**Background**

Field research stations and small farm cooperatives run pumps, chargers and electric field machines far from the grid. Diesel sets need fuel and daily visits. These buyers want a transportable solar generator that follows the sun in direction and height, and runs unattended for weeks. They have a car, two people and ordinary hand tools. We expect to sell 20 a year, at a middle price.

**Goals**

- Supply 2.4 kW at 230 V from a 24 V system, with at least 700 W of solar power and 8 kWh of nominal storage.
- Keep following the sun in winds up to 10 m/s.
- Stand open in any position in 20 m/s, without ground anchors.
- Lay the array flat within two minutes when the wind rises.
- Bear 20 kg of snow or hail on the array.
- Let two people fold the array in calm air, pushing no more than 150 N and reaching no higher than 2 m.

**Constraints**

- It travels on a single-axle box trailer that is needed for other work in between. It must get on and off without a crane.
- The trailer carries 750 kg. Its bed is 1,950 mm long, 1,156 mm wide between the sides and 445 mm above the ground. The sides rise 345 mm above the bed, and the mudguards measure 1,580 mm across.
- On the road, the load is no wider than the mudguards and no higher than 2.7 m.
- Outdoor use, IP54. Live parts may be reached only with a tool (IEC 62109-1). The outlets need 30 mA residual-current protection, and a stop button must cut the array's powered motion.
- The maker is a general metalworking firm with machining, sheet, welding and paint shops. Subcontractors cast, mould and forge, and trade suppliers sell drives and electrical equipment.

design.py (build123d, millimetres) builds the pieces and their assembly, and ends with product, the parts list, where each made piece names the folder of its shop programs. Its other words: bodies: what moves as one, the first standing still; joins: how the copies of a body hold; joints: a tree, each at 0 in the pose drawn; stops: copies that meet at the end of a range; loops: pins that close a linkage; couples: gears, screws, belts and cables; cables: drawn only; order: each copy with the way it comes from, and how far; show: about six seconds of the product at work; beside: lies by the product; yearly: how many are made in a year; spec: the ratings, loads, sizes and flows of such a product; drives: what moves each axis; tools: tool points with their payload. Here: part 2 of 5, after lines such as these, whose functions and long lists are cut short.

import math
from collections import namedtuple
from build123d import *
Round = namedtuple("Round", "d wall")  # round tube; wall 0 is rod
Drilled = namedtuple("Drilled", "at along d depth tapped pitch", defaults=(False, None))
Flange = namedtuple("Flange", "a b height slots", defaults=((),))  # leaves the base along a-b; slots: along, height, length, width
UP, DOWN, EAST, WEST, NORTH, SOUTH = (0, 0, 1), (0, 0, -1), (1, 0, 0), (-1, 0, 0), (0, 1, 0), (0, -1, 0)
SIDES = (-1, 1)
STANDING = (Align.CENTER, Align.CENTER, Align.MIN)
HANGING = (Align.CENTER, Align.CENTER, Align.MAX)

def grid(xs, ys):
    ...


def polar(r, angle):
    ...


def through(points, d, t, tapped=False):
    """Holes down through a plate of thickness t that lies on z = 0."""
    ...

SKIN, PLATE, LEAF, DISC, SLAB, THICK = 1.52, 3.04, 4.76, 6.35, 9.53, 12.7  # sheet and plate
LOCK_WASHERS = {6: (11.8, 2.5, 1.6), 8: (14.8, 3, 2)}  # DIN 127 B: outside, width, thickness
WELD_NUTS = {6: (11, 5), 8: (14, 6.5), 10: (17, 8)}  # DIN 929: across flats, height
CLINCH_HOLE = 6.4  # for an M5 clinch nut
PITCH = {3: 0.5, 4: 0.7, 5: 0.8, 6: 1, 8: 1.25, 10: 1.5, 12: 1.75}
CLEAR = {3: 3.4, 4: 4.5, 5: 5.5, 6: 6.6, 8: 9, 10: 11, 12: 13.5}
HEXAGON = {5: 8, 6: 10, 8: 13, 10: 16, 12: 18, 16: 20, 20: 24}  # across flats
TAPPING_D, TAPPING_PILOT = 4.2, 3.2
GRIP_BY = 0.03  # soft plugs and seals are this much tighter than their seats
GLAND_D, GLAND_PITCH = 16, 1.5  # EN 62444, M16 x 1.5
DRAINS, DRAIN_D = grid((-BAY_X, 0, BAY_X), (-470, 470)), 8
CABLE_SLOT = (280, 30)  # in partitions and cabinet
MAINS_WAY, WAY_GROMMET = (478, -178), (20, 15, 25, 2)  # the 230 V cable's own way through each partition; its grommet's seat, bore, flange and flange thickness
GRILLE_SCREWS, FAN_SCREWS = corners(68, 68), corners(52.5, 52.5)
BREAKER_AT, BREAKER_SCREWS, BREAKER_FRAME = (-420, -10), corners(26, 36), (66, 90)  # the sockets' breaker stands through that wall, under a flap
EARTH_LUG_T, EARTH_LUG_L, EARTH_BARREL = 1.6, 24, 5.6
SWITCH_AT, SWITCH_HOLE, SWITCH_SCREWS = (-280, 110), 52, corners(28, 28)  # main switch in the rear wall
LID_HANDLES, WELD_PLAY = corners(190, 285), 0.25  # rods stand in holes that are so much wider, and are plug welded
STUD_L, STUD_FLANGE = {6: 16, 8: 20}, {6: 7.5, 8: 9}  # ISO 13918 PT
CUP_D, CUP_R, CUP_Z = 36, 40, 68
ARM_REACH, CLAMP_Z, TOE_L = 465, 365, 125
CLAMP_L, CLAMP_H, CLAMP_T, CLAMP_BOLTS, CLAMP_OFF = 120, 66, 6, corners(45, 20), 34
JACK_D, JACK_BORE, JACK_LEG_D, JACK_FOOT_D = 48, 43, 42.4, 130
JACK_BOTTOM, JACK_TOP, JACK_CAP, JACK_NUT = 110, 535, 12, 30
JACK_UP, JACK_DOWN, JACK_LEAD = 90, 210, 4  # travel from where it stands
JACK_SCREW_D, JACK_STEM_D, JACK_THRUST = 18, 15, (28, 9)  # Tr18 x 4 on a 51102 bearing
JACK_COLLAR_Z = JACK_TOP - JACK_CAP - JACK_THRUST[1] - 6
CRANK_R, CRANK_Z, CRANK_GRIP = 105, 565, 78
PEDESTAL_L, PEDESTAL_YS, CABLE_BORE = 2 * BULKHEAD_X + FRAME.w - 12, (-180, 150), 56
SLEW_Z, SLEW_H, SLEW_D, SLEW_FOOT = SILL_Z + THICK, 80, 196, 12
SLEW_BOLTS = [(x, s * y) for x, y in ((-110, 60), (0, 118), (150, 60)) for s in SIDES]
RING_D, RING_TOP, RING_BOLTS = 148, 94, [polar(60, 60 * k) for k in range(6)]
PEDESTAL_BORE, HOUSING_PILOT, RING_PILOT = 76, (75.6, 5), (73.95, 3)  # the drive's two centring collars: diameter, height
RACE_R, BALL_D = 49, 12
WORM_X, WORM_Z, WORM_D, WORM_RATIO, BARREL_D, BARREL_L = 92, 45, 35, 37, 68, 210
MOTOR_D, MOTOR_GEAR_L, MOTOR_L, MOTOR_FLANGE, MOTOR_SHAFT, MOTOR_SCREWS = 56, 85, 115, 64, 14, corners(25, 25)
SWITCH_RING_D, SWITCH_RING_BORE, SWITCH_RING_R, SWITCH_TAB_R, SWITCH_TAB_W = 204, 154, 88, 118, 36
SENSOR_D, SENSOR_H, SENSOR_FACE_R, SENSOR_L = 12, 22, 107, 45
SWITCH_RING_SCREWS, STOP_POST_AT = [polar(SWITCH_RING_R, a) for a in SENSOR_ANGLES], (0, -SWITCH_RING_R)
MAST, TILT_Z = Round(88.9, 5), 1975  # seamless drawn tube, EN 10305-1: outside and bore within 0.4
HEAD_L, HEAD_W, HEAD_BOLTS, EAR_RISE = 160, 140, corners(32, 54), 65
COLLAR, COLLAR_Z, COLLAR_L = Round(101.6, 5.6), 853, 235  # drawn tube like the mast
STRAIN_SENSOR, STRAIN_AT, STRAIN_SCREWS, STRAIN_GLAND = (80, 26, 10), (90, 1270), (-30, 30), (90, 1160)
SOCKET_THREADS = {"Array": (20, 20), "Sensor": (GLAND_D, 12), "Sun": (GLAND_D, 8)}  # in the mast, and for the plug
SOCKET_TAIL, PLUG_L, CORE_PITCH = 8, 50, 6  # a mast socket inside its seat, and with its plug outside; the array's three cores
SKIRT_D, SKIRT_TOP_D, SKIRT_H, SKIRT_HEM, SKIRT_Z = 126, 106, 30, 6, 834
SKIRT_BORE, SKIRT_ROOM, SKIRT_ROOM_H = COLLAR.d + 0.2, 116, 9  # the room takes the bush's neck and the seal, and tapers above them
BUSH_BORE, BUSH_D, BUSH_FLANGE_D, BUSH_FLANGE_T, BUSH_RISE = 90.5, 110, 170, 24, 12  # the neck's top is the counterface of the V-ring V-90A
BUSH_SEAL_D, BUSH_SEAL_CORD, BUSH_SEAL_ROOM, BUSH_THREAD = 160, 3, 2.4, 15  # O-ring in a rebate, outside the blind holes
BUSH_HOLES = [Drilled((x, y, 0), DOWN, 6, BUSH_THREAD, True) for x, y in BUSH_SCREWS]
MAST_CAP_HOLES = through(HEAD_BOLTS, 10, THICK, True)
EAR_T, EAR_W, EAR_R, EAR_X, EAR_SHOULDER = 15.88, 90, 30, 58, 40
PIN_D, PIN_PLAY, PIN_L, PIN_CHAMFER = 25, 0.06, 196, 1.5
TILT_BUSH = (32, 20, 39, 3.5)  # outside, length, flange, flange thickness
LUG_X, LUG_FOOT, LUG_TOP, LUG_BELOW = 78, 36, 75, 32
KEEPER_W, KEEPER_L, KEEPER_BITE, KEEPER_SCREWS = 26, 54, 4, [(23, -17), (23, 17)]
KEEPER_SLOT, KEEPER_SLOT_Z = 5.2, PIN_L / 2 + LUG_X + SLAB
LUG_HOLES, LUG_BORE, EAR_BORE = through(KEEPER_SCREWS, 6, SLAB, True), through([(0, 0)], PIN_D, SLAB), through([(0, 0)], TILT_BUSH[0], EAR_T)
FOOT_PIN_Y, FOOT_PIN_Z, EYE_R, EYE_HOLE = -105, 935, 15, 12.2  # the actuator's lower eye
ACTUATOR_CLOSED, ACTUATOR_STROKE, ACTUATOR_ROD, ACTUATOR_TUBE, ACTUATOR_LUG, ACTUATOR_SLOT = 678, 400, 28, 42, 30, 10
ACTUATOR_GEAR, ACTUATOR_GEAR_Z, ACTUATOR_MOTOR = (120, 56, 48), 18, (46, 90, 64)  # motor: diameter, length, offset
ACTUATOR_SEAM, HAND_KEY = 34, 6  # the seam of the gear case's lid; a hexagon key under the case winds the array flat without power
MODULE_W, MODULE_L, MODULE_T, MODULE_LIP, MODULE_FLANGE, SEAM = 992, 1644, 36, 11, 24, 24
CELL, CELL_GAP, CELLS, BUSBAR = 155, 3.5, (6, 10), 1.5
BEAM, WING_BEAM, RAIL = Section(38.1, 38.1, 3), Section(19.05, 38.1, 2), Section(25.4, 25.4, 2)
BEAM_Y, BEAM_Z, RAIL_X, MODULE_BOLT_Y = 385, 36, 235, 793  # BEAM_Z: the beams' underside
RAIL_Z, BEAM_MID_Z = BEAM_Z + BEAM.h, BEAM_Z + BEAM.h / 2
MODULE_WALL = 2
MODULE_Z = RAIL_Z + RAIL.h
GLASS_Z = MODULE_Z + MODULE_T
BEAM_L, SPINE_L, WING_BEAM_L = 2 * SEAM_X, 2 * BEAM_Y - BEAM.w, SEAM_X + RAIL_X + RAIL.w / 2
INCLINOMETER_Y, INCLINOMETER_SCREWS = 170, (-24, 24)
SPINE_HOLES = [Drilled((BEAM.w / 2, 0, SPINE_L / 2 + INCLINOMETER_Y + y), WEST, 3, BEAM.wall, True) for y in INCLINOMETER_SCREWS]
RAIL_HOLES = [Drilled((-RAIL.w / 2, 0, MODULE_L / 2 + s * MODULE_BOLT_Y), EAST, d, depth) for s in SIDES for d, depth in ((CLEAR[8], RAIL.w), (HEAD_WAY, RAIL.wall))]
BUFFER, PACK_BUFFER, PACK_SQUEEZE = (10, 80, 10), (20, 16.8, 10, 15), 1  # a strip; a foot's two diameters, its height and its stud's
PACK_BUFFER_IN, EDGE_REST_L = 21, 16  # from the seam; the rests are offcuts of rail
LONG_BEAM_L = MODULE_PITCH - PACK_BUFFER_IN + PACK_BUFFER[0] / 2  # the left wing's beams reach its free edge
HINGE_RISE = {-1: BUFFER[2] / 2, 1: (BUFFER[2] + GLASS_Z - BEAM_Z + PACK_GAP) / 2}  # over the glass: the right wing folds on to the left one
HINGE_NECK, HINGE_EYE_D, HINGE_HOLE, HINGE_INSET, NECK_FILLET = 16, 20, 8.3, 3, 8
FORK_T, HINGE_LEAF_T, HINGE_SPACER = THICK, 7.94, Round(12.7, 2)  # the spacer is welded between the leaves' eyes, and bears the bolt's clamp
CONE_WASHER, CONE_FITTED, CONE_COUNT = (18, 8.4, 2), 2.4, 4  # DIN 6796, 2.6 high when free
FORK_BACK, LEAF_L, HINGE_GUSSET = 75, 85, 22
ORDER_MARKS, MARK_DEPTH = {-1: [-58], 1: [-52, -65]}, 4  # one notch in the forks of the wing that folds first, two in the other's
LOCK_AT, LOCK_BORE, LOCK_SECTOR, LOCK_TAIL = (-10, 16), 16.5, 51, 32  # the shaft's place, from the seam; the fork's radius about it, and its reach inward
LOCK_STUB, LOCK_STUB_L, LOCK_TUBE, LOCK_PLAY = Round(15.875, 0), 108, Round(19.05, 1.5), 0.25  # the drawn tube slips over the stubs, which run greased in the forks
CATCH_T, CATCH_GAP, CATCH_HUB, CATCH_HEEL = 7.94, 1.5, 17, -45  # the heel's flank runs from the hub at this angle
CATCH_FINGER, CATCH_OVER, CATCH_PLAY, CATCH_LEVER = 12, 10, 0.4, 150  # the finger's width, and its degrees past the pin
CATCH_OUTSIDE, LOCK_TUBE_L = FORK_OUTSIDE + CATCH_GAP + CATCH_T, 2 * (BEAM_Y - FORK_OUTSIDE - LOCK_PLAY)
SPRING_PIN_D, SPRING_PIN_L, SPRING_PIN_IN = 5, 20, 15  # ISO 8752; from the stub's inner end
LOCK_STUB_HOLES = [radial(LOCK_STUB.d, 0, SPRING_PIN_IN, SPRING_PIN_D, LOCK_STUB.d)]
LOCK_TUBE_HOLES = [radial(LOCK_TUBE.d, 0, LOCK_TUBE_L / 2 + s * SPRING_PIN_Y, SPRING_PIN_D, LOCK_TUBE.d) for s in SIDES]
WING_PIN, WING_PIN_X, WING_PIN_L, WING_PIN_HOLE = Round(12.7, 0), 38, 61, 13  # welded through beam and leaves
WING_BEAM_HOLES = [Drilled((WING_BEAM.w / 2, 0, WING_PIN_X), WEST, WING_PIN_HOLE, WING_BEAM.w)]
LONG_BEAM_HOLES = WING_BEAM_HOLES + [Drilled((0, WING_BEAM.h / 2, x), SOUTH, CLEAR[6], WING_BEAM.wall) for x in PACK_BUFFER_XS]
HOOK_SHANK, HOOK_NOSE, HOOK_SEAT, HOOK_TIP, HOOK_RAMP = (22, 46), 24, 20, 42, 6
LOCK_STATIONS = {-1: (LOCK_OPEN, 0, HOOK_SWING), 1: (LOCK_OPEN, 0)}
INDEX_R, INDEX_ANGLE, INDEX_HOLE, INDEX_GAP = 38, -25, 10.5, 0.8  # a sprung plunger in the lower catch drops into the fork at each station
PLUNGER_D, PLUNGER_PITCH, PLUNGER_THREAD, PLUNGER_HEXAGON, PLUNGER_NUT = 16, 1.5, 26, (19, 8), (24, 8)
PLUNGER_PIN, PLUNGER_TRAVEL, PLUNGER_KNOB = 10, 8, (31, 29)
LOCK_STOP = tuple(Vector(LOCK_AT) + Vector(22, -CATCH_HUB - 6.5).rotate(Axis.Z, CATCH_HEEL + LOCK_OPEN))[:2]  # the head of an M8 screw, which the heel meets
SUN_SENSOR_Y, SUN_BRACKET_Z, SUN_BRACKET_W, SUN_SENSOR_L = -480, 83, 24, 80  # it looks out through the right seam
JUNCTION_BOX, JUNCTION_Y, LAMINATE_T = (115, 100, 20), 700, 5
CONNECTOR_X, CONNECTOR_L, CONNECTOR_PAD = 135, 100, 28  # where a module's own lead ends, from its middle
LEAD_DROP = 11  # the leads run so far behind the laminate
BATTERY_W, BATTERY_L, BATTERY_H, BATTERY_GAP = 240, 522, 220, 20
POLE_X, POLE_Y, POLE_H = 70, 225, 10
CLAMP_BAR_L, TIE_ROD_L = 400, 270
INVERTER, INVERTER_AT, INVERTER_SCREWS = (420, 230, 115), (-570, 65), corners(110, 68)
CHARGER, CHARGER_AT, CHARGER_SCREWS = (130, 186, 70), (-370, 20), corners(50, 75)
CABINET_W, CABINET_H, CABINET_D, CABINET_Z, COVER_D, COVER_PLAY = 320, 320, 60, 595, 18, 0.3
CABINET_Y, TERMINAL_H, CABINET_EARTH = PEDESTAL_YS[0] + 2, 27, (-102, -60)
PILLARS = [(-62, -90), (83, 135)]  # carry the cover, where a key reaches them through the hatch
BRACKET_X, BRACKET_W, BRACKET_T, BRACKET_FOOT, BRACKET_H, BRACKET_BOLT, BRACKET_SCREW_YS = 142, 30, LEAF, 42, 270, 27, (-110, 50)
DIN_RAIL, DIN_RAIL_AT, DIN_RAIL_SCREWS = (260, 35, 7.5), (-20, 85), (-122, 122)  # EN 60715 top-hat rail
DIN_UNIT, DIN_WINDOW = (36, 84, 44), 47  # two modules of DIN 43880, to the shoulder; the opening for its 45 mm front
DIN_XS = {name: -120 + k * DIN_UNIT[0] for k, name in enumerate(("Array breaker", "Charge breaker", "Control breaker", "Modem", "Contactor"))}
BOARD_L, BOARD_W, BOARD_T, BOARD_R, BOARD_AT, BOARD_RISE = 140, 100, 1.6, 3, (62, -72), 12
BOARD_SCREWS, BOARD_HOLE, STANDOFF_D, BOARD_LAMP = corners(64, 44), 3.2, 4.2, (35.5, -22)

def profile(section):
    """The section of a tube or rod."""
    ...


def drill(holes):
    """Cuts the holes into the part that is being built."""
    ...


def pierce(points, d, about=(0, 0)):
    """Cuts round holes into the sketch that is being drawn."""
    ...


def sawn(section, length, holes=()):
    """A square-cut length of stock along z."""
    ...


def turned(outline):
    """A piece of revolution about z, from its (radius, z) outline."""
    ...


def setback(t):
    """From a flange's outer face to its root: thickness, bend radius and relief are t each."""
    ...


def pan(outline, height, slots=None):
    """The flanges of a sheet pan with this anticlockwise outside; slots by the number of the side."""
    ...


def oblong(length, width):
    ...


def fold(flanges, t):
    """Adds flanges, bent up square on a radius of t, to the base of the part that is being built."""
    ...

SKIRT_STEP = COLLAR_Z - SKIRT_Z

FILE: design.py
SKIRT_OUTLINE = [(SKIRT_ROOM / 2, 0), (SKIRT_D / 2, 0), (SKIRT_D / 2, SKIRT_HEM), (SKIRT_TOP_D / 2, SKIRT_H), (SKIRT_BORE / 2, SKIRT_H), (SKIRT_BORE / 2, SKIRT_STEP), (SKIRT_ROOM / 2, SKIRT_ROOM_H)]


def make_rain_skirt():
    return turned(SKIRT_OUTLINE)


BUSH_OUTLINE = [(BUSH_BORE / 2, -BUSH_FLANGE_T), (BUSH_FLANGE_D / 2, -BUSH_FLANGE_T), (BUSH_FLANGE_D / 2, -BUSH_SEAL_ROOM), (BUSH_SEAL_D / 2, -BUSH_SEAL_ROOM),
                (BUSH_SEAL_D / 2, 0), (BUSH_D / 2, 0), (BUSH_D / 2, BUSH_RISE - 0.5), (BUSH_D / 2 - 0.5, BUSH_RISE), (BUSH_BORE / 2 + 1, BUSH_RISE), (BUSH_BORE / 2, BUSH_RISE - 1)]


def make_mast_bush():
    with BuildPart() as bush:
        add(turned(BUSH_OUTLINE))
        drill(BUSH_HOLES + [hole._replace(d=hole.d - PITCH[hole.d], depth=hole.depth + 2) for hole in BUSH_HOLES])
    return bush.part


def make_collar_tab():
    reach = -FOOT_PIN_Y - COLLAR.d / 2
    with BuildPart() as tab:
        with BuildSketch():
            Circle(EYE_R)
            Polygon(polar(EYE_R, 225), (reach, -4 * EYE_R), (reach, EYE_R), (0, EYE_R), align=None)
        extrude(amount=SLAB)
        drill(EYE_HOLES)
    return tab.part


EYE_HOLES = through([(0, 0)], EYE_HOLE, SLAB)


def make_mast_cap():
    with BuildPart() as cap:
        with BuildSketch():
            RectangleRounded(HEAD_L, HEAD_W, 10)
        extrude(amount=THICK)
        drill(MAST_CAP_HOLES)
    return cap.part


# ================================================================ tilt joint
def make_fork_base():
    with BuildPart() as base:
        with BuildSketch():
            RectangleRounded(HEAD_L, HEAD_W, 10)
            pierce(HEAD_BOLTS, CLEAR[10])
        extrude(amount=SLAB)
    return base.part


def make_fork_ear():
    shoulder = EAR_SHOULDER - EAR_RISE
    with BuildPart() as ear:
        with BuildSketch():
            Circle(EAR_R)
            Polygon((-EAR_W / 2, -EAR_RISE), (EAR_W / 2, -EAR_RISE), (EAR_W / 2, shoulder), polar(EAR_R, 25), polar(EAR_R, 155), (-EAR_W / 2, shoulder), align=None)
        extrude(amount=EAR_T)
        drill(EAR_BORE)  # H7, for the bush
    return ear.part


PIN_R = (PIN_D - PIN_PLAY) / 2
PIN_OUTLINE = [(0, 0), (PIN_R - PIN_CHAMFER, 0), (PIN_R, PIN_CHAMFER), (PIN_R, PIN_L - PIN_CHAMFER), (PIN_R - PIN_CHAMFER, PIN_L), (0, PIN_L)]


def make_tilt_pin():
    with BuildPart() as pin:
        add(turned(PIN_OUTLINE))
        with Locations((PIN_D / 2 - KEEPER_BITE, 0, KEEPER_SLOT_Z)):
            Box(PIN_D, PIN_D, KEEPER_SLOT, align=(Align.MIN, Align.CENTER, Align.MIN), mode=Mode.SUBTRACT)
    return pin.part


def make_keeper():
    with BuildPart() as keeper:
        with BuildSketch():
            with Locations((PIN_D / 2 - KEEPER_BITE + 0.2 + KEEPER_W / 2, 0)):
                RectangleRounded(KEEPER_W, KEEPER_L, 3)
            pierce(KEEPER_SCREWS, CLEAR[6])
        extrude(amount=LEAF)
    return keeper.part


def make_pivot_lug():
    top = RAIL_Z - 6
    with BuildPart() as lug:
        with BuildSketch() as outline:
            Polygon((-LUG_FOOT, -LUG_BELOW), (LUG_FOOT, -LUG_BELOW), (LUG_TOP, BEAM_Z), (LUG_TOP, top), (-LUG_TOP, top), (-LUG_TOP, BEAM_Z), align=None)
            fillet(outline.vertices(), 8)
        extrude(amount=SLAB)
        drill(LUG_BORE + LUG_HOLES)
    return lug.part


def make_beam_tab():
    with BuildPart() as tab:
        with BuildSketch():
            Circle(EYE_R)
            Polygon((-EYE_R, 0), (EYE_R, 0), (EYE_R + 1, BEAM_Z), (-EYE_R - 1, BEAM_Z), align=None)
        extrude(amount=SLAB)
        drill(EYE_HOLES)
    return tab.part


# ================================================================ array frames
def make_centre_beam():
    return sawn(BEAM, BEAM_L)


def make_spine():
    return sawn(BEAM, SPINE_L, SPINE_HOLES)


def make_wing_beam():
    return sawn(WING_BEAM, WING_BEAM_L, WING_BEAM_HOLES)


def make_long_wing_beam():
    return sawn(WING_BEAM, LONG_BEAM_L, LONG_BEAM_HOLES)


def make_module_rail():
    return sawn(RAIL, MODULE_L, RAIL_HOLES)


def make_edge_rest():
    return sawn(RAIL, EDGE_REST_L)


def fork_holes(s):
    """For the hinge's bolt, the lock's shaft, its plunger and its stop, at the seam s."""
    stations = [tuple(Vector(LOCK_AT) + Vector(polar(INDEX_R, INDEX_ANGLE + angle)))[:2] for angle in LOCK_STATIONS[s]]
    return [*through([(0, GLASS_Z + HINGE_RISE[s])], HINGE_HOLE, FORK_T), *through([LOCK_AT], LOCK_BORE, FORK_T), *through(stations, INDEX_HOLE, FORK_T), *through([LOCK_STOP], 8, FORK_T, True)]


FORK_HOLES = {s: fork_holes(s) for s in SIDES}
LEAF_HOLES = {s: through([(0, GLASS_Z + HINGE_RISE[s])], HINGE_HOLE, HINGE_LEAF_T) + through([(WING_PIN_X, BEAM_MID_Z)], WING_PIN_HOLE, HINGE_LEAF_T) for s in SIDES}
HINGE_LOW, HINGE_HIGH, NECK_ROOT = BEAM_Z + HINGE_INSET, RAIL_Z - HINGE_INSET, RAIL_Z + HINGE_GUSSET
FORK_FOOT = [(-HINGE_NECK / 2, NECK_ROOT), (-FORK_BACK, HINGE_HIGH), (-FORK_BACK, HINGE_LOW), (HINGE_GUSSET, HINGE_LOW), (HINGE_GUSSET, HINGE_HIGH)]
LEAF_FOOT = [(-HINGE_NECK / 2, RAIL_Z + 1), (1, RAIL_Z + 1), (1, HINGE_LOW), (LEAF_L, HINGE_LOW), (LEAF_L, HINGE_HIGH)]


def hinge_outline(s, foot):
    """A plate that reaches from a beam up through the seam s: x from the seam toward the wing, y as the array's z. foot: its outline below the neck."""
    pivot, neck = GLASS_Z + HINGE_RISE[s], HINGE_NECK / 2
    with BuildSketch() as outline:
        Polygon((neck, NECK_ROOT), (neck, pivot), (-neck, pivot), *foot, align=None)
        fillet(outline.vertices().filter_by_position(Axis.Y, NECK_ROOT - 1, NECK_ROOT + 1), NECK_FILLET)
        with Locations((0, pivot)):
            Circle(HINGE_EYE_D / 2)
    return outline.sketch


def hinge_fork(s):
    with BuildPart() as fork:
        with BuildSketch():
            with Locations(LOCK_AT):
                Circle(LOCK_SECTOR)
            with Locations((LOCK_AT[0] - LOCK_TAIL, LOCK_AT[1])):
                Rectangle(LOCK_SECTOR, 2 * LOCK_SECTOR, align=(Align.MAX, Align.CENTER), mode=Mode.SUBTRACT)
            add(hinge_outline(s, FORK_FOOT))
            with Locations(*grid(ORDER_MARKS[s], [HINGE_LOW])):
                RegularPolygon(MARK_DEPTH, 4, mode=Mode.SUBTRACT)
        extrude(amount=FORK_T)
        drill(FORK_HOLES[s])
    return fork.part


def hinge_leaf(s):
    with BuildPart() as leaf:
        extrude(hinge_outline(s, LEAF_FOOT), amount=HINGE_LEAF_T)
        drill(LEAF_HOLES[s])
    return leaf.part


def make_low_hinge_fork():
    return hinge_fork(-1)


def make_high_hinge_fork():
    return hinge_fork(1)


def make_low_hinge_leaf():
    return hinge_leaf(-1)


def make_high_hinge_leaf():
    return hinge_leaf(1)


def make_hinge_spacer():
    return sawn(HINGE_SPACER, WING_BEAM.w)


def make_wing_pin():
    return sawn(WING_PIN, WING_PIN_L)


def make_lock_stub():
    return sawn(LOCK_STUB, LOCK_STUB_L, LOCK_STUB_HOLES)


def make_lock_tube():
    return sawn(LOCK_TUBE, LOCK_TUBE_L, LOCK_TUBE_HOLES)


CATCH_HOLES = [Drilled((*polar(INDEX_R, INDEX_ANGLE), CATCH_T), DOWN, PLUNGER_D, CATCH_T, True, PLUNGER_PITCH)]


def catch(lever_end):
    """About the lock's shaft, with the axes of a hinge plate, as it stands when its finger lies round the wing's pin. lever_end: the outline of its lever's end."""
    to_pin, (front, back) = Vector(WING_PIN_X, BEAM_MID_Z) - Vector(LOCK_AT), HOOK_SHANK
    reach, angle, throat = to_pin.length, math.degrees(math.atan2(to_pin.Y, to_pin.X)), WING_PIN.d + CATCH_PLAY
    finger, heel = reach + (throat + CATCH_FINGER) / 2, Vector(0, -CATCH_HUB).rotate(Axis.Z, CATCH_HEEL)
    root = -math.degrees(math.asin((front + CATCH_FINGER) / finger))
    with BuildPart() as plate:
        with BuildSketch():
            Polygon((heel.X, heel.Y), (heel.X - (back + heel.Y) / math.tan(math.radians(CATCH_HEEL)), -back), *lever_end, (polar(finger, root)[0], -front),
                    polar(finger, 0), polar(finger, angle / 2), polar(finger, angle), polar(CATCH_HUB, angle + 90), align=None)
            Circle(CATCH_HUB)
            SlotArc(CenterArc((0, 0), finger, root, angle - root + CATCH_OVER), CATCH_FINGER)
            SlotArc(CenterArc((0, 0), reach, angle, 2 * CATCH_OVER), throat, mode=Mode.SUBTRACT)
            pierce([(0, 0)], LOCK_STUB.d + WELD_PLAY)
        extrude(amount=CATCH_T)
        fillet(plate.edges().filter_by(Axis.Z).filter_by_position(Axis.X, CATCH_LEVER - 1, 3 * CATCH_LEVER), 3)
        drill(CATCH_HOLES)
    return plate.part


def make_wing_catch():
    return catch([(CATCH_LEVER, -side) for side in HOOK_SHANK[::-1]])


def make_road_hook():
    """Its seat lies on the back of the folded right module; the ramp before it squeezes the pack's buffers."""
    (front, back), seat = HOOK_SHANK, 2 * (GLASS_Z + HINGE_RISE[1]) - MODULE_Z - LOCK_AT[1]
    return catch([(seat + HOOK_NOSE, -back), (seat + HOOK_NOSE, 0), (seat + 2.5 * HOOK_RAMP, HOOK_TIP), (seat + HOOK_RAMP, HOOK_TIP), (seat, HOOK_SEAT), (seat, -front)])


def make_sun_bracket():
    """About the sensor; its square end stands on the lower right hinge's fork."""
    reach = -SUN_SENSOR_Y - BEAM_Y - BEAM.w / 2 - FORK_T
    with BuildPart() as bracket:
        with BuildSketch():
            Circle(SUN_BRACKET_W / 2)
            Rectangle(SUN_BRACKET_W, reach, align=(Align.CENTER, Align.MIN))
            pierce([(0, 0)], SENSOR_D + 0.2)
        extrude(amount=PLATE)
    return bracket.part


# ================================================================ control cabinet
CABINET_FLANGES = pan(oblong(CABINET_W, CABINET_H), CABINET_D, {side: [(0, TERMINAL_H, *CABLE_SLOT)] for side in (0, 2)})
COVER_GROWN = 2 * (SKIN + COVER_PLAY)
COVER_FLANGES = pan(oblong(CABINET_W + COVER_GROWN, CABINET_H + COVER_GROWN), COVER_D)
CABINET_SCREWS = grid((-BRACKET_X, BRACKET_X), BRACKET_SCREW_YS)


def make_cabinet():
    with BuildPart() as cabinet:
        with BuildSketch():
            Polygon(*[f.a for f in CABINET_FLANGES], align=None)
            pierce(CABINET_SCREWS, CLEAR[5])
            pierce(grid(DIN_RAIL_SCREWS, [0]), TAPPING_PILOT, DIN_RAIL_AT)
            pierce(BOARD_SCREWS, STANDOFF_D, BOARD_AT)
            pierce(PILLARS, CLEAR[4])
            pierce([CABINET_EARTH], CLEAR[6])
        extrude(amount=SKIN)
        fold(CABINET_FLANGES, SKIN)
    return cabinet.part


def make_cabinet_cover():
    with BuildPart() as cover:
        with BuildSketch():
            Polygon(*[f.a for f in COVER_FLANGES], align=None)
            with Locations((-sum(DIN_XS.values()) / len(DIN_XS), DIN_RAIL_AT[1])):
                RectangleRounded(len(DIN_XS) * DIN_UNIT[0] + 2, DIN_WINDOW, 1, mode=Mode.SUBTRACT)
            pierce([(-BOARD_AT[0] - BOARD_LAMP[0], BOARD_AT[1] + BOARD_LAMP[1])], 10)  # shows the board's lamp
            pierce([(-x, y) for x, y in PILLARS], CLEAR[5])
        extrude(amount=SKIN)
        fold(COVER_FLANGES, SKIN)
    return cover.part


BRACKET_FLANGES = [Flange((-BRACKET_W / 2, setback(BRACKET_T)), (BRACKET_W / 2, setback(BRACKET_T)), BRACKET_FOOT, [(0, BRACKET_BOLT, CLEAR[8], CLEAR[8])])]


def make_cabinet_bracket():
    with BuildPart() as bracket:
        with BuildSketch():
            with Locations((0, setback(BRACKET_T))):
                Rectangle(BRACKET_W, BRACKET_H - setback(BRACKET_T), align=(Align.CENTER, Align.MIN))
            pierce(grid([0], BRACKET_SCREW_YS), CLEAR[5], (0, CABINET_Z - SLEW_Z))
        extrude(amount=BRACKET_T)
        fold(BRACKET_FLANGES, BRACKET_T)
    return bracket.part


def make_tracker_board():
    with BuildPart() as board:
        with BuildSketch():
            RectangleRounded(BOARD_L, BOARD_W, BOARD_R)
            pierce(BOARD_SCREWS, BOARD_HOLE)
        extrude(amount=BOARD_T)
    return board.part


# ================================================================ standard parts
def ring(outside, inside, height, z=0, mode=Mode.ADD):
    """Adds a ring about z to the part that is being built."""
    extrude(Pos(0, 0, z) * profile(Round(outside, (outside - inside) / 2 if inside else 0)), amount=height, mode=mode)


def hexagon(across, height, z=0, mode=Mode.ADD):
    """Adds a hexagon about z to the part that is being built."""
    with BuildSketch(Plane.XY.offset(z), mode=Mode.PRIVATE) as sketch:
        RegularPolygon(across / 2, 6, major_radius=False)
    extrude(sketch.sketch, amount=height, mode=mode)


def block(x0, x1, y0, y1, z0, z1, mode=Mode.ADD):
    """Adds a block between these faces to the part that is being built."""
    with Locations(((x0 + x1) / 2, (y0 + y1) / 2, (z0 + z1) / 2)):
        Box(abs(x1 - x0), abs(y1 - y0), abs(z1 - z0), mode=mode)


def rod(start, end, d, mode=Mode.ADD):
    """Adds a round bar between two points to the part that is being built."""
    run = Vector(end) - Vector(start)
    with Locations(Plane(start, z_dir=run)):
        Cylinder(d / 2, run.length, align=STANDING, mode=mode)


def hex_bolt(d, length):
    with BuildPart() as bolt:
        hexagon(HEXAGON[d], {6: 4, 8: 5.3, 10: 6.4}[d])
        Cylinder(d / 2, length, align=HANGING)
    return bolt.part


def cap_screw(d, length):
    head, key = {6: (10, 5), 8: (13, 6), 10: (16, 8)}[d]
    with BuildPart() as screw:
        Cylinder(head / 2, d, align=STANDING)
        Cylinder(d / 2, length, align=HANGING)
        hexagon(key, 0.55 * d, 0.45 * d, Mode.SUBTRACT)
    return screw.part

def button_screw(d, length):
    head, height, key = {4: (7.6, 2.2, 2.5), 5: (9.5, 2.75, 3), 6: (10.5, 3.3, 4)}[d]
    with BuildPart() as screw:
        add(turned([(0, -length), (d / 2, -length), (d / 2, 0), (head / 2, 0), (head / 2, 0.15 * height), (0.41 * head, 0.6 * height), (0.25 * head, height), (0, height)]))
        hexagon(key, height / 2, height / 2, Mode.SUBTRACT)
    return screw.part


def pan_screw(d, length):
    head, height, point = {3: (5.6, 2.4, 0.3), TAPPING_D: (8, 3.5, 3.4)}[d]
    with BuildPart() as screw:
        add(turned([(0, -length), (max(d / 2 - point, 0.4), -length), (d / 2, point - length), (d / 2, 0), (head / 2, 0), (head / 2, height / 2), (0.3 * head, height), (0, height)]))
        with Locations((0, 0, height)):
            Box(0.5 * head, 0.1 * head, height, mode=Mode.SUBTRACT)
            Box(0.1 * head, 0.5 * head, height, mode=Mode.SUBTRACT)
    return screw.part


def nut(d, locking=False):
    height = {5: 4.7, 6: 5.2, 8: 6.8, 10: 8.4}[d]
    with BuildPart() as piece:
        hexagon(HEXAGON[d], height)
        if locking:
            ring(0.88 * HEXAGON[d], 0, 0.3 * d, height)
        Cylinder(d / 2, 4 * d, mode=Mode.SUBTRACT)
    return piece.part


def washer(outside, inside, t):
    with BuildPart() as piece:
        ring(outside, inside, t)
    return piece.part


def lock_washer(d):
    outside, width, t = LOCK_WASHERS[d]
    with BuildPart() as piece:
        ring(outside, outside - 2 * width, t)
        with Locations(Location((outside / 2, 0, t / 2), (30, 0, 0))):
            Box(outside / 2, 0.12 * width + 0.1, 4 * t, mode=Mode.SUBTRACT)
    return piece.part


SHOULDER_BOLTS = {12: (18, 8, 6, 10, 16)}  # ISO 7379: head, its height, key, thread, its length


def shoulder_bolt(d, length):
    head, height, key, m, tail = SHOULDER_BOLTS[d]
    with BuildPart() as bolt:
        Cylinder(head / 2, height, align=STANDING)
        Cylinder(d / 2, length, align=HANGING)
        Cylinder(m / 2, length + tail, align=HANGING)
        hexagon(key, 0.6 * height, 0.4 * height, Mode.SUBTRACT)
    return bolt.part


def make_clinch_nut():
    return turned([(2.5, -0.9), (CLINCH_HOLE / 2, -0.9), (CLINCH_HOLE / 2, 0), (4.35, 0), (4.35, 2), (2.5, 2)])


def make_cover_pillar():
    with BuildPart() as pillar:
        hexagon(7, CABINET_D)
        drill(PILLAR_TAPS)
    return pillar.part


PILLAR_TAPS = [Drilled((0, 0, 0), UP, 4, 12, True), Drilled((0, 0, CABINET_D), DOWN, 4, 12, True)]


def make_bush_seal():
    with BuildPart() as seal:
        Torus((BUSH_SEAL_D + BUSH_SEAL_CORD) / 2, BUSH_SEAL_CORD / 2)
    return seal.part


def make_drain_plug():
    """Its slit lets water out, and is left out."""
    r = DRAIN_D / 2
    return turned([(0, -4), (r + 3, -2), (r + 3, 0), (r, 0), (r, SKIN), (r + 1, SKIN), (r - 1, SKIN + 2), (0, SKIN + 2)])


def make_wing_nut():
    with BuildPart() as piece:
        Cone(6, 4.8, 7.8, align=STANDING)
        with BuildSketch(Plane.XZ):
            for s in SIDES:
                Polygon(*[(s * x, z) for x, z in ((4, 1.5), (11.5, 7.5), (15, 13.8), (10.2, 15.6), (4, 7))][::s], align=None)
        extrude(amount=1.2, both=True)
        Cylinder(3, 40, mode=Mode.SUBTRACT)
    return piece.part


def weld_stud(d):
    with BuildPart() as stud:
        Cylinder(d / 2, STUD_L[d], align=STANDING)
        Cylinder(STUD_FLANGE[d] / 2, 1, align=STANDING)
    return stud.part


def weld_nut(d):
    with BuildPart() as piece:
        hexagon(*WELD_NUTS[d])
        Cylinder(d / 2, 20, mode=Mode.SUBTRACT)
    return piece.part


def make_tie_rod():
    with BuildPart() as tie:
        Cylinder(4, TIE_ROD_L, align=HANGING)
    return tie.part


def tube_plug(tube):
    bore = tube.d - 2 * tube.wall
    with BuildPart() as plug:
        Cylinder(tube.d / 2, 5, align=STANDING)
        fillet(plug.edges().group_by(Axis.Z)[-1], 3)
        ring(bore - 1, bore - 7, 13, -13)
        for z in (-4, -8, -12):
            ring(bore * (1 + GRIP_BY), bore - 2, 2, z)
    return plug.part


PULL_RING = 14


def detent_pin(d, grip):
    """The pin with its pull ring; the sprung ball near the tip is drawn pressed in."""
    with BuildPart() as pin:
        add(turned([(0, -grip - 0.75 * d), (0.35 * d, -grip - 0.75 * d), (d / 2, -grip - 0.6 * d), (d / 2, 0), (0.7 * d, 0), (0.7 * d, d / 4), (0.3 * d, d / 4), (0.3 * d, d), (0, d)]))
        with Locations(Location((0, 0, 0.75 * d + PULL_RING), (90, 0, 0))):
            Torus(PULL_RING, 1.2)
    return pin.part


def make_cone_washer():
    """As it is fitted; it stands on its outer rim."""
    (outside, inside, t), flat = CONE_WASHER, 0.8
    return turned([(inside / 2, CONE_FITTED - t), (outside / 2 - flat, 0), (outside / 2, 0), (outside / 2, t), (inside / 2 + flat, CONE_FITTED), (inside / 2, CONE_FITTED)])


def make_spring_pin():
    with BuildPart() as pin:
        Cylinder(SPRING_PIN_D / 2, SPRING_PIN_L, align=HANGING)
        chamfer(pin.edges().filter_by(GeomType.CIRCLE), 0.5)
        Cylinder(SPRING_PIN_D / 2 - 1, SPRING_PIN_L, align=HANGING, mode=Mode.SUBTRACT)
        block(-0.3, 0.3, -SPRING_PIN_D, 0, -SPRING_PIN_L, 0, Mode.SUBTRACT)
    return pin.part


def make_plunger_body():
    with BuildPart() as body:
        Cylinder(PLUNGER_D / 2, PLUNGER_THREAD, align=HANGING)
        chamfer(body.edges().group_by(Axis.Z)[0], 0.6 * PLUNGER_PITCH)
        hexagon(*PLUNGER_HEXAGON)
        Cylinder(PLUNGER_PIN / 2 + 0.03, 4 * PLUNGER_THREAD, mode=Mode.SUBTRACT)
    return body.part


def make_plunger_knob():
    """With its pin, which the spring in the body holds out."""
    tip, pin, low, r, height = -PLUNGER_THREAD - PLUNGER_TRAVEL, PLUNGER_PIN / 2, PLUNGER_HEXAGON[1] + 0.3, PLUNGER_KNOB[0] / 2, PLUNGER_KNOB[1]
    with BuildPart() as knob:
        add(turned([(0, tip), (pin - 0.8, tip), (pin, tip + 0.8), (pin, low), (0.62 * r, low), (0.62 * r, low + 0.3 * height), (r, low + 0.6 * height), (r, low + height), (0, low + height)]))
        fillet(knob.edges().group_by(Axis.Z)[-1], r / 2)
    return knob.part


def make_plunger_nut():
    with BuildPart() as piece:
        hexagon(*PLUNGER_NUT)
        Cylinder(PLUNGER_D / 2, 20, mode=Mode.SUBTRACT)
    return piece.part


def make_pack_buffer_stud():
    d, _, _, length = PACK_BUFFER
    return turned([(0, -1.5), (d / 2 - 1, -1.5), (d / 2 - 1, 0), (3, 0), (3, length - 0.6), (2.4, length), (0, length)])


def make_pack_buffer():
    d, tip, height, _ = PACK_BUFFER
    with BuildPart() as foot:
        Cone(tip / 2, d / 2, height, align=HANGING)
        fillet(foot.edges().group_by(Axis.Z)[0], 1.2)
        Cylinder(d / 2 - 1, 1.5, align=HANGING, mode=Mode.SUBTRACT)  # the stud's plate
    return foot.part


def make_tilt_bush():
    outside, length, flange, t = TILT_BUSH
    return turned([(PIN_D / 2, t - length), (outside / 2 - 0.6, t - length), (outside / 2, t - length + 0.6), (outside / 2, 0), (flange / 2, 0), (flange / 2, t), (PIN_D / 2, t)])


def make_mast_seal():
    bore = MAST.d / 2 * (1 - GRIP_BY)
    return turned([(bore, 3), (bore + 6.3, 0), (bore + 7.5, 0), (bore + 7.5, 0.8), (bore + 3.3, 4), (bore + 7.3, 4), (bore + 6.3, 9), (bore, 9)])


def make_cable_gland():
    with BuildPart() as gland:
        Cylinder(GLAND_D / 2, 8, align=HANGING)
        hexagon(HEXAGON[GLAND_D], 5)
        add(turned([(0, 5), (8, 5), (8, 9), (9.5, 9), (9.5, 18), (7, 22), (0, 22)]))
        Cylinder(5, 60, mode=Mode.SUBTRACT)
    return gland.part


def make_gland_nut():
    with BuildPart() as piece:
        hexagon(22, 5)
        Cylinder(GLAND_D / 2, 20, mode=Mode.SUBTRACT)
    return piece.part


def mast_socket(kind):
    """Screws into the mast as a gland does; its contacts and their key are left out."""
    stem, nose = SOCKET_THREADS[kind]
    with BuildPart() as socket:
        Cylinder(stem / 2, SOCKET_TAIL, align=HANGING)
        hexagon(HEXAGON[stem], 5)
        ring(nose, 0, 12, 5)
    return socket.part


def mast_plug(kind):
    """From its socket's seat, on the socket's thread."""
    r = SOCKET_THREADS[kind][1] / 2
    return turned([(r, 7), (r + 3, 7), (r + 3, 19), (r + 1.5, 19), (r + 1.5, PLUG_L - 10), (r - 0.5, PLUG_L), (0, PLUG_L), (0, 17), (r, 17)])


def make_strain_sensor():
    """x along the mast, z out of it; only its two feet touch the tube."""
    length, width, height = STRAIN_SENSOR
    with BuildPart() as sensor:
        with BuildSketch(Plane.XY.offset(-2)):
            RectangleRounded(length, width, 4)
            pierce(grid(STRAIN_SCREWS, [0]), CLEAR[6])
        extrude(amount=height + 2)
        rod((-length, 0, -MAST.d / 2), (length, 0, -MAST.d / 2), MAST.d, Mode.SUBTRACT)
        block(-length / 4, length / 4, -width, width, -2, 2, Mode.SUBTRACT)
    return sensor.part


def make_solar_connector():
    """Plug and socket, mated, along their leads, in a clip whose adhesive pad lies toward +x."""
    end = CONNECTOR_L / 2
    half = [(0, end), (6, end), (8.5, end - 4), (8.5, 30), (7, 30), (7, 18), (9, 18)]
    with BuildPart() as connector:
        add(turned([*[(r, -z) for r, z in half], *half[::-1]]))
        Cylinder(LEAD_DROP - 0.5, 12)
        with Locations((LEAD_DROP - 1, 0, 0)):
            Box(2, CONNECTOR_PAD, CONNECTOR_PAD)
    return connector.part


def make_antenna():
    with BuildPart() as antenna:
        add(turned([(2, -12), (GLAND_D / 2, -12), (GLAND_D / 2, 0), (26, 0), (26, 8), (20, 16), (0, 18), (0, -4), (2, -4)]))
    return antenna.part


def make_anemometer():
    with BuildPart() as body:
        Cylinder(GLAND_D / 2, 12, align=HANGING)
        hexagon(24, 8)
        add(turned([(0, 8), (12, 8), (12, 40), (8, CUP_Z - 12), (3, CUP_Z - 12), (3, CUP_Z), (0, CUP_Z)]))
    return body.part


def make_wind_cups():
    with BuildPart() as rotor:
        with Locations((0, 0, CUP_Z)), PolarLocations(CUP_R, 3):
            Sphere(CUP_D / 2, arc_size1=0, rotation=(90, 0, 0), align=None)
            Sphere(CUP_D / 2 - 1.2, mode=Mode.SUBTRACT)
        with Locations((0, 0, CUP_Z)), PolarLocations(0, 3):
            Box(CUP_R - CUP_D / 2 + 1, 3, 4, align=(Align.MIN, Align.MAX, Align.CENTER))
        ring(18, 0, 16, CUP_Z - 11)
        ring(6.1, 0, 11, CUP_Z - 11, Mode.SUBTRACT)
    return rotor.part


def make_breather():
    with BuildPart() as breather:
        add(turned([(4, -8), (GLAND_D / 2, -8), (GLAND_D / 2, 0), (11, 0), (11, 22), (4, 22)]))
        with Locations((0, 0, 28)):
            Sphere(13)
    return breather.part


def make_mains_grommet():
    seat, bore, flange, t = WAY_GROMMET
    with BuildPart() as grommet:
        ring(flange, bore, t, -t)
        ring(flange, bore, t, SKIN)
        fillet(grommet.edges().filter_by(GeomType.CIRCLE).group_by(SortBy.RADIUS)[-1], 0.4 * t)
        ring(seat, bore, SKIN)
    return grommet.part


def make_edge_grommet():
    length, width = CABLE_SLOT
    with BuildPart() as grommet:
        with BuildSketch(Plane.XY.offset(-1.5), Plane.XY.offset(SKIN)):
            SlotOverall(length + 6, width + 6)
        extrude(amount=1.5)
        with BuildSketch():
            SlotOverall(length, width)
        extrude(amount=SKIN)
        with BuildSketch():
            SlotOverall(length - 3, width - 3)
        extrude(amount=5, both=True, mode=Mode.SUBTRACT)
    return grommet.part


# ================================================================ solar module
FLANGE_CLAMP_TAPS = through([(0, 0)], 8, MODULE_WALL + 8, True)
LAMINATE_Z = MODULE_T - 1.5 - LAMINATE_T


def make_module_frame():
    with BuildPart() as frame:
        Box(MODULE_W, MODULE_L, MODULE_T, align=STANDING)
        for inset, z0, z1 in ((MODULE_FLANGE, 0, MODULE_WALL), (MODULE_LIP, MODULE_WALL, MODULE_T), (MODULE_WALL, MODULE_WALL, LAMINATE_Z - 1.5),
                              (MODULE_WALL, LAMINATE_Z, LAMINATE_Z + LAMINATE_T)):
            block(inset - MODULE_W / 2, MODULE_W / 2 - inset, inset - MODULE_L / 2, MODULE_L / 2 - inset, z0, z1, Mode.SUBTRACT)
    return frame.part


def make_flange_clamp():
    """Its heel stands on the rail, and its lip draws the module's rear flange down, toward +y: the module is not drilled."""
    # Of the screw's 4 kN, 2.4 kN squeeze the flange; four clamps grip with 1.9 kN at a friction of 0.2, against the module's 190 N.
    with BuildPart() as clamp:
        block(-12, 12, -26, 25, MODULE_WALL, MODULE_WALL + 8)
        block(-12, 12, -26, -21, 0, MODULE_WALL)
        drill(FLANGE_CLAMP_TAPS)
    return clamp.part


def make_sun_sensor():
    """z from the upper face of its bracket, toward the sun; a vane parts its east and west cell."""
    with BuildPart() as sensor:
        ring(SENSOR_D, 0, SUN_SENSOR_L - 10, -15)
        block(-0.8, 0.8, -5, 5, SUN_SENSOR_L - 25, SUN_SENSOR_L - 15)
    return sensor.part


def make_module_laminate():
    with BuildPart() as laminate:
        with Locations((0, 0, LAMINATE_Z)):
            Box(MODULE_W - 7, MODULE_L - 7, LAMINATE_T, align=STANDING)
    return laminate.part


def make_module_cells():
    with BuildPart() as cells:
        with BuildSketch(Plane.XY.offset(LAMINATE_Z + LAMINATE_T)):
            with GridLocations(CELL + CELL_GAP, CELL + CELL_GAP, *CELLS):
                Rectangle(CELL, CELL)
            with GridLocations((CELL + CELL_GAP) / 2, 0, 2 * CELLS[0], 1):
                Rectangle(BUSBAR, MODULE_L, mode=Mode.SUBTRACT)
        extrude(amount=0.8)
    return cells.part


def make_junction_box():
    with BuildPart() as box:
        with Locations((0, JUNCTION_Y, LAMINATE_Z)):
            Box(*JUNCTION_BOX, align=HANGING)
        fillet(box.edges().filter_by(Axis.Z), 8)
        for s in SIDES:
            rod((s * 25, JUNCTION_Y, LAMINATE_Z - LEAD_DROP), (s * 25, JUNCTION_Y - 65, LAMINATE_Z - LEAD_DROP), 14)
    return box.part


# ================================================================ jack, standing on z = 0 with its outrigger toward +y
JACK_LEG_TOP, JACK_RIB = JACK_COLLAR_Z - JACK_UP, 2


def make_jack_tube():
    with BuildPart() as tube:
        ring(JACK_D, JACK_BORE, JACK_TOP - JACK_BOTTOM, JACK_BOTTOM)
        ring(JACK_D, JACK_STEM_D + 0.2, JACK_CAP, JACK_TOP - JACK_CAP)
        chamfer(tube.edges().group_by(Axis.Z)[-1].sort_by(SortBy.RADIUS)[-1], 3)
        block(-2, 2, -JACK_BORE / 2 - 0.5, 1.5 - JACK_BORE / 2, JACK_BOTTOM, JACK_COLLAR_Z)  # rolled-in key for the leg
        block(-2, 2, -JACK_D, 1 - JACK_D / 2, JACK_BOTTOM, CLAMP_Z - CLAMP_H / 2, Mode.SUBTRACT)
        block(-8, 8, -JACK_D, JACK_RIB - JACK_D / 2, CLAMP_Z - 5, CLAMP_Z + 5, Mode.SUBTRACT)  # the notch that the clamp's jaw bites into
    return tube.part


def make_jack_leg():
    with BuildPart() as leg:
        add(turned([(0, 0), (JACK_FOOT_D / 2, 0), (JACK_FOOT_D / 2, 5), (JACK_D / 2 + 6, 12), (0, 12)]))
        ring(JACK_LEG_D, JACK_LEG_D - 5, JACK_LEG_TOP - 12, 12)
        ring(JACK_LEG_D, JACK_SCREW_D + 0.2, JACK_NUT, JACK_LEG_TOP - JACK_NUT)
        block(-2.2, 2.2, -JACK_D, 1.7 - JACK_BORE / 2, 12, JACK_LEG_TOP, Mode.SUBTRACT)
    return leg.part


def make_jack_screw():
    end, screw, stem, collar = JACK_LEG_TOP - JACK_NUT - JACK_DOWN, JACK_SCREW_D / 2, JACK_STEM_D / 2, JACK_THRUST[0] / 2
    with BuildPart() as piece:
        add(turned([(0, end - 6), (collar, end - 6), (collar, end), (screw, end), (screw, JACK_COLLAR_Z), (collar, JACK_COLLAR_Z), (collar, JACK_COLLAR_Z + 6),
                    (stem, JACK_COLLAR_Z + 6), (stem, JACK_TOP + 0.2), (11, JACK_TOP + 0.2), (11, JACK_TOP + 8), (0, JACK_TOP + 8)]))
        with BuildLine(Plane.XZ) as crank:
            FilletPolyline((0, JACK_TOP + 5), (0, CRANK_Z), (CRANK_R, CRANK_Z), (CRANK_R, CRANK_Z + CRANK_GRIP), radius=14)
        sweep(Pos(0, 0, JACK_TOP + 5) * profile(Round(12, 0)), crank.line)
    return piece.part


def make_jack_bearing():
    with BuildPart() as bearing:
        ring(JACK_THRUST[0], JACK_STEM_D + 0.1, JACK_THRUST[1], JACK_COLLAR_Z + 6)
    return bearing.part


LEVER_Y, LEVER_L = -62, 135


def make_jack_clamp():
    low = CLAMP_Z - CLAMP_H / 2
    with BuildPart() as clamp:
        with BuildSketch(Plane.XZ.offset(-CLAMP_OFF)):
            with Locations((0, CLAMP_Z)):
                RectangleRounded(CLAMP_L, CLAMP_H, 12)
            pierce(CLAMP_BOLTS, CLEAR[10], (0, CLAMP_Z))
        extrude(amount=CLAMP_T)
        ring(JACK_D + 12, JACK_D, CLAMP_H, low)
        block(-16, 16, JACK_D / 2, CLAMP_OFF - 1, low, low + CLAMP_H)
        block(-8, 8, -JACK_D / 2 - 1, JACK_RIB - JACK_D / 2, CLAMP_Z - 5, CLAMP_Z + 5)
        rod((0, -JACK_D / 2 - 1, CLAMP_Z), (0, -42, CLAMP_Z), 26)
        with BuildLine(Plane.XY.offset(CLAMP_Z)) as lever:
            FilletPolyline((0, -40), (0, LEVER_Y), (LEVER_L - 10, LEVER_Y), radius=12)
        sweep(Plane((0, -40, CLAMP_Z), z_dir=SOUTH) * profile(Round(12, 0)), lever.line)
    return clamp.part


def make_lever_grip():
    with BuildPart() as grip:
        with Locations(Plane((LEVER_L - 50, LEVER_Y, CLAMP_Z), z_dir=EAST)):
            add(turned([(0, 40), (6, 40), (6, 0), (7.5, 0), (10.5, 35), (9, 50), (0, 50)]))
    return grip.part


# ================================================================ slewing drive and its gear motor
MOTOR_FACE = Plane((WORM_X, BARREL_L / 2, WORM_Z), x_dir=EAST, z_dir=NORTH)
SLEW_TAPS = [
    *[Drilled((x, y, SLEW_H), DOWN, 6, 12, True) for x, y in SWITCH_RING_SCREWS],
    Drilled((*STOP_POST_AT, SLEW_H), DOWN, 10, 18, True),
    *[Drilled((WORM_X + x, BARREL_L / 2, WORM_Z + z), SOUTH, 6, 12, True) for x, z in MOTOR_SCREWS],
]
RING_TAPS = [Drilled((x, y, RING_TOP), DOWN, 10, 18, True) for x, y in RING_BOLTS]
WORM_BEARING = (47, 20, 15)


def make_slew_housing():
    end = BARREL_L / 2
    with BuildPart() as housing:
        with BuildSketch() as foot:
            Polygon(*[(x * 1.14, y * 1.2) for x, y in SLEW_BOLTS[0::2] + SLEW_BOLTS[:0:-2]], align=None)
            fillet(foot.vertices(), 14)
            pierce(SLEW_BOLTS, CLEAR[10])
        extrude(amount=SLEW_FOOT)
        Cylinder(SLEW_D / 2, SLEW_H, align=STANDING)
        Cylinder(HOUSING_PILOT[0] / 2, HOUSING_PILOT[1], align=HANGING)
        rod((WORM_X, -end, WORM_Z), (WORM_X, end, WORM_Z), BARREL_D)
        block(WORM_X - MOTOR_FLANGE / 2, WORM_X + MOTOR_FLANGE / 2, end - 14, end, WORM_Z - MOTOR_FLANGE / 2, SLEW_H)
        ring(RING_D + 1, 2 * RACE_R - 1, SLEW_H, SLEW_FOOT + 4, Mode.SUBTRACT)
        ring(RING_D, 0, SLEW_H, SLEW_H - 8, Mode.SUBTRACT)
        rod((WORM_X, 8 - end, WORM_Z), (WORM_X, end, WORM_Z), WORM_BEARING[0], Mode.SUBTRACT)
        with Locations((0, 0, WORM_Z)):
            Torus(RACE_R, BALL_D / 2 + 0.05, mode=Mode.SUBTRACT)
        Cylinder(CABLE_BORE / 2, 2 * SLEW_H, mode=Mode.SUBTRACT)
        drill(SLEW_TAPS)
    return housing.part


def make_slew_ring():
    """The worm wheel and output ring; its teeth are left out."""
    with BuildPart() as wheel:
        ring(RING_D, 2 * RACE_R + 1, SLEW_H - 6 - (SLEW_FOOT + 6), SLEW_FOOT + 6)
        ring(RING_D, CABLE_BORE, RING_TOP - SLEW_H + 6, SLEW_H - 6)
        ring(RING_PILOT[0], CABLE_BORE, RING_PILOT[1], RING_TOP)
        chamfer(wheel.edges().group_by(Axis.Z)[-1].sort_by(SortBy.RADIUS)[-1], 0.8)
        with Locations((0, 0, WORM_Z)):
            Torus(RACE_R, BALL_D / 2 + 0.05, mode=Mode.SUBTRACT)
        drill(RING_TAPS)
    return wheel.part


def make_slew_balls():
    with BuildPart() as balls:
        with Locations((0, 0, WORM_Z)):
            with PolarLocations(RACE_R, 18):
                Sphere(BALL_D / 2)
    return balls.part


def make_slew_worm():
    """About z, from the motor's face; its thread is left out."""
    journal, worm, middle = WORM_BEARING[1] / 2, WORM_D / 2, -BARREL_L / 2
    with BuildPart() as piece:
        add(turned([(0, 10 - BARREL_L), (journal, 10 - BARREL_L), (journal, middle - 70), (14, middle - 70), (14, middle - 35), (worm, middle - 35), (worm, middle + 35),
                    (14, middle + 35), (14, middle + 70), (journal, middle + 70), (journal, -6), (0, -6)]))
        extrude(motor_shaft_end(0.05), amount=-34, mode=Mode.SUBTRACT)
    return piece.part


def make_worm_bearing():
    return washer(WORM_BEARING[0], WORM_BEARING[1] + 0.1, WORM_BEARING[2])


def motor_shaft_end(play):
    """The section of the motor's shaft, with its flat."""
    with BuildSketch() as section:
        Circle(MOTOR_SHAFT / 2 + play)
        with Locations((MOTOR_SHAFT - 1.5 + play, 0)):
            Rectangle(MOTOR_SHAFT, MOTOR_SHAFT, mode=Mode.SUBTRACT)
    return section.sketch


def make_azimuth_gearbox():
    with BuildPart() as gearbox:
        with BuildSketch():
            RectangleRounded(MOTOR_FLANGE, MOTOR_FLANGE, 6)
            pierce(MOTOR_SCREWS, CLEAR[6])
        extrude(amount=8)
        Cylinder(MOTOR_D / 2, MOTOR_GEAR_L, align=STANDING)
        Cylinder(WORM_BEARING[0] / 2 - 0.05, 4, align=HANGING)
        Cylinder(MOTOR_SHAFT / 2 + 0.1, 30, mode=Mode.SUBTRACT)
    return gearbox.part


def make_azimuth_motor():
    tail = MOTOR_GEAR_L + MOTOR_L
    return turned([(0, MOTOR_GEAR_L), (MOTOR_D / 2 - 2, MOTOR_GEAR_L), (MOTOR_D / 2 - 2, tail - 20), (MOTOR_D / 2 - 4, tail - 18), (MOTOR_D / 2 - 4, tail), (0, tail)])


def make_azimuth_motor_shaft():
    with BuildPart() as shaft:
        extrude(motor_shaft_end(0), amount=-32)
        ring(MOTOR_SHAFT, 0, 20, -5)
    return shaft.part


def make_proximity_switch():
    """z from the outer face of its tab; the sensing face looks toward -z."""
    face = SENSOR_FACE_R - SWITCH_TAB_R - setback(PLATE)
    with BuildPart() as switch:
        ring(SENSOR_D, 0, SENSOR_L, face)
    return switch.part


def make_switch_nut():
    with BuildPart() as piece:
        hexagon(17, 4)
        Cylinder(SENSOR_D / 2, 20, mode=Mode.SUBTRACT)
    return piece.part


# ================================================================ tilt actuator, from its lower eye along z
def eye(z, length):
    """Cuts an eye's pin hole and the slot for its tab into the part that is being built."""
    rod((-ACTUATOR_LUG, 0, z), (ACTUATOR_LUG, 0, z), EYE_HOLE, Mode.SUBTRACT)
    block(-ACTUATOR_SLOT / 2, ACTUATOR_SLOT / 2, -ACTUATOR_LUG, ACTUATOR_LUG, z - length, z + length, Mode.SUBTRACT)


ACTUATOR_GEAR_TOP = ACTUATOR_GEAR_Z + ACTUATOR_GEAR[2]


def make_actuator_housing():
    length, width, height = ACTUATOR_GEAR
    with BuildPart() as housing:
        with BuildSketch(Plane.XY.offset(ACTUATOR_GEAR_Z)):
            with Locations((-ACTUATOR_MOTOR[2] / 2, 0)):
                RectangleRounded(length, width, 14)
        extrude(amount=height)
        fillet(housing.edges().group_by(Axis.Z)[0] + housing.edges().group_by(Axis.Z)[-1], 3)
        with BuildSketch(Plane.XY.offset(ACTUATOR_GEAR_Z + ACTUATOR_SEAM)):
            with Locations((-ACTUATOR_MOTOR[2] / 2, 0)):
                Rectangle(length + 2, width + 2)
                RectangleRounded(length - 2, width - 2, 13, mode=Mode.SUBTRACT)
        extrude(amount=1, mode=Mode.SUBTRACT)
        with Locations((-ACTUATOR_MOTOR[2], 0, ACTUATOR_GEAR_Z)):
            Cylinder(9, 4, align=HANGING)  # the hand drive's sealed socket
        with BuildSketch(Plane.XY.offset(ACTUATOR_GEAR_Z - 4)):
            with Locations((-ACTUATOR_MOTOR[2], 0)):
                RegularPolygon(HAND_KEY / 2, 6, major_radius=False)
        extrude(amount=8, mode=Mode.SUBTRACT)
        with Locations((0, 0, 0)):
            Box(ACTUATOR_LUG, ACTUATOR_LUG, ACTUATOR_GEAR_Z, align=STANDING)
        rod((-ACTUATOR_LUG / 2, 0, 0), (ACTUATOR_LUG / 2, 0, 0), ACTUATOR_LUG)
        eye(0, ACTUATOR_GEAR_Z - 1)
    return housing.part


def make_actuator_tube():
    mouth, bore, tube = ACTUATOR_CLOSED - 28, ACTUATOR_ROD / 2 + 0.1, ACTUATOR_TUBE / 2
    return turned([(bore, ACTUATOR_GEAR_TOP), (tube, ACTUATOR_GEAR_TOP), (tube, mouth - 16), (tube + 1.5, mouth - 16), (tube + 1.5, mouth), (bore, mouth)])


def make_actuator_motor():
    d, length, off = ACTUATOR_MOTOR
    with BuildPart() as motor:
        with Locations((-off, 0, ACTUATOR_GEAR_TOP)):
            Cylinder(d / 2, length, align=STANDING)
        fillet(motor.edges().group_by(Axis.Z)[-1], 4)
    return motor.part


def make_actuator_rod():
    with BuildPart() as piece:
        ring(ACTUATOR_ROD, 0, ACTUATOR_CLOSED + 14 - ACTUATOR_GEAR_TOP, ACTUATOR_GEAR_TOP)
        chamfer(piece.edges().group_by(Axis.Z)[-1], 2)
        rod((-ACTUATOR_LUG / 2, 0, ACTUATOR_CLOSED), (ACTUATOR_LUG / 2, 0, ACTUATOR_CLOSED), 22)
        eye(ACTUATOR_CLOSED, 20)
    return piece.part


def make_inclinometer():
    with BuildPart() as sensor:
        with BuildSketch():
            RectangleRounded(62, 30, 4)
            pierce(grid(INCLINOMETER_SCREWS, [0]), CLEAR[3])
        extrude(amount=5)
        Box(34, 30, 24, align=STANDING)
    return sensor.part


# ================================================================ power units and switchgear, each with its back on z = 0
POLE_TAPS = [Drilled((s * POLE_X, POLE_Y, BATTERY_H + POLE_H), DOWN, 8, 16, True) for s in SIDES]
INVERTER_EARTH, MAINS_BOX_AT, MAINS_BOX = (-115, -60), (-170, -60), (50, 40, 28)  # the 230 V terminals lie under a screwed cover
INVERTER_TAPS = [*[Drilled((x, y, 0), UP, 6, 12, True) for x, y in INVERTER_SCREWS], Drilled((*INVERTER_EARTH, INVERTER[2]), DOWN, 6, 12, True)]
BREAKER_TAPS = [Drilled((x, y, 0), UP, 4, 12, True) for x, y in BREAKER_SCREWS]
CHARGER_TAPS = [Drilled((x, y, 0), UP, 5, 12, True) for x, y in CHARGER_SCREWS]
SWITCH_TAPS = [Drilled((x, y, 0), UP, 5, 12, True) for x, y in SWITCH_SCREWS]
FAN_TAPS = [Drilled((x, y, 0), UP, 4, 10, True) for x, y in FAN_SCREWS]
INVERTER_STUDS, STUD_H = {"plus": (-170, 70), "minus": (-110, 70)}, 20
SWITCH_STUDS, SWITCH_T = {"battery": (-18, 0), "load": (18, 0), "charge": (-18, -60), "control": (18, -60)}, 40


def make_battery():
    with BuildPart() as battery:
        with BuildSketch():
            RectangleRounded(BATTERY_W - 4, BATTERY_L - 4, 8)
        extrude(amount=BATTERY_H - 30)
        with BuildSketch(Plane.XY.offset(BATTERY_H - 30)):
            RectangleRounded(BATTERY_W, BATTERY_L, 10)
        extrude(amount=30)
        with Locations(*[hole.at for hole in POLE_TAPS]):
            Cylinder(11, POLE_H, align=HANGING)
        with Locations(*[(0, y, BATTERY_H) for y in range(-125, 126, 50)]):
            Cylinder(12, 2, align=STANDING)  # cell valves
        drill(POLE_TAPS)
    return battery.part


def make_pole_cap():
    """From the pole's top; it grips the bolt's head, and the link or lug leaves toward +x."""
    head = PLATE + LOCK_WASHERS[8][2]
    with BuildPart() as cap:
        block(-16, 16, -16, 16, 1 - POLE_H, head + 8)
        fillet(cap.edges().group_by(Axis.Z)[-1], 3)
        block(-14, 16, -14, 14, -POLE_H, head, Mode.SUBTRACT)
        hexagon(HEXAGON[8] * (1 - GRIP_BY), 5.3, head, Mode.SUBTRACT)
    return cap.part


def make_cable_lug():
    with BuildPart() as lug:
        with BuildSketch():
            SlotCenterPoint((12, 0), (0, 0), 18)
            pierce([(0, 0)], 8.4)
        extrude(amount=PLATE)
        rod((18, 0, 7), (45, 0, 7), 14)
    return lug.part


def make_earth_lug():
    with BuildPart() as lug:
        with BuildSketch():
            Circle(6)
            Rectangle(4, EARTH_LUG_L / 2, align=(Align.CENTER, Align.MIN))
            pierce([(0, 0)], 6.4)
        extrude(amount=EARTH_LUG_T)
        rod((0, 10, EARTH_BARREL / 2), (0, EARTH_LUG_L, EARTH_BARREL / 2), EARTH_BARREL)
    return lug.part


def make_terminal_fuse():
    with BuildPart() as fuse:
        block(-12, 62, -12, 12, 0, PLATE)
        block(28, 62, -15, 15, PLATE, 34)
        Cylinder(4.2, 20, mode=Mode.SUBTRACT)
    return fuse.part
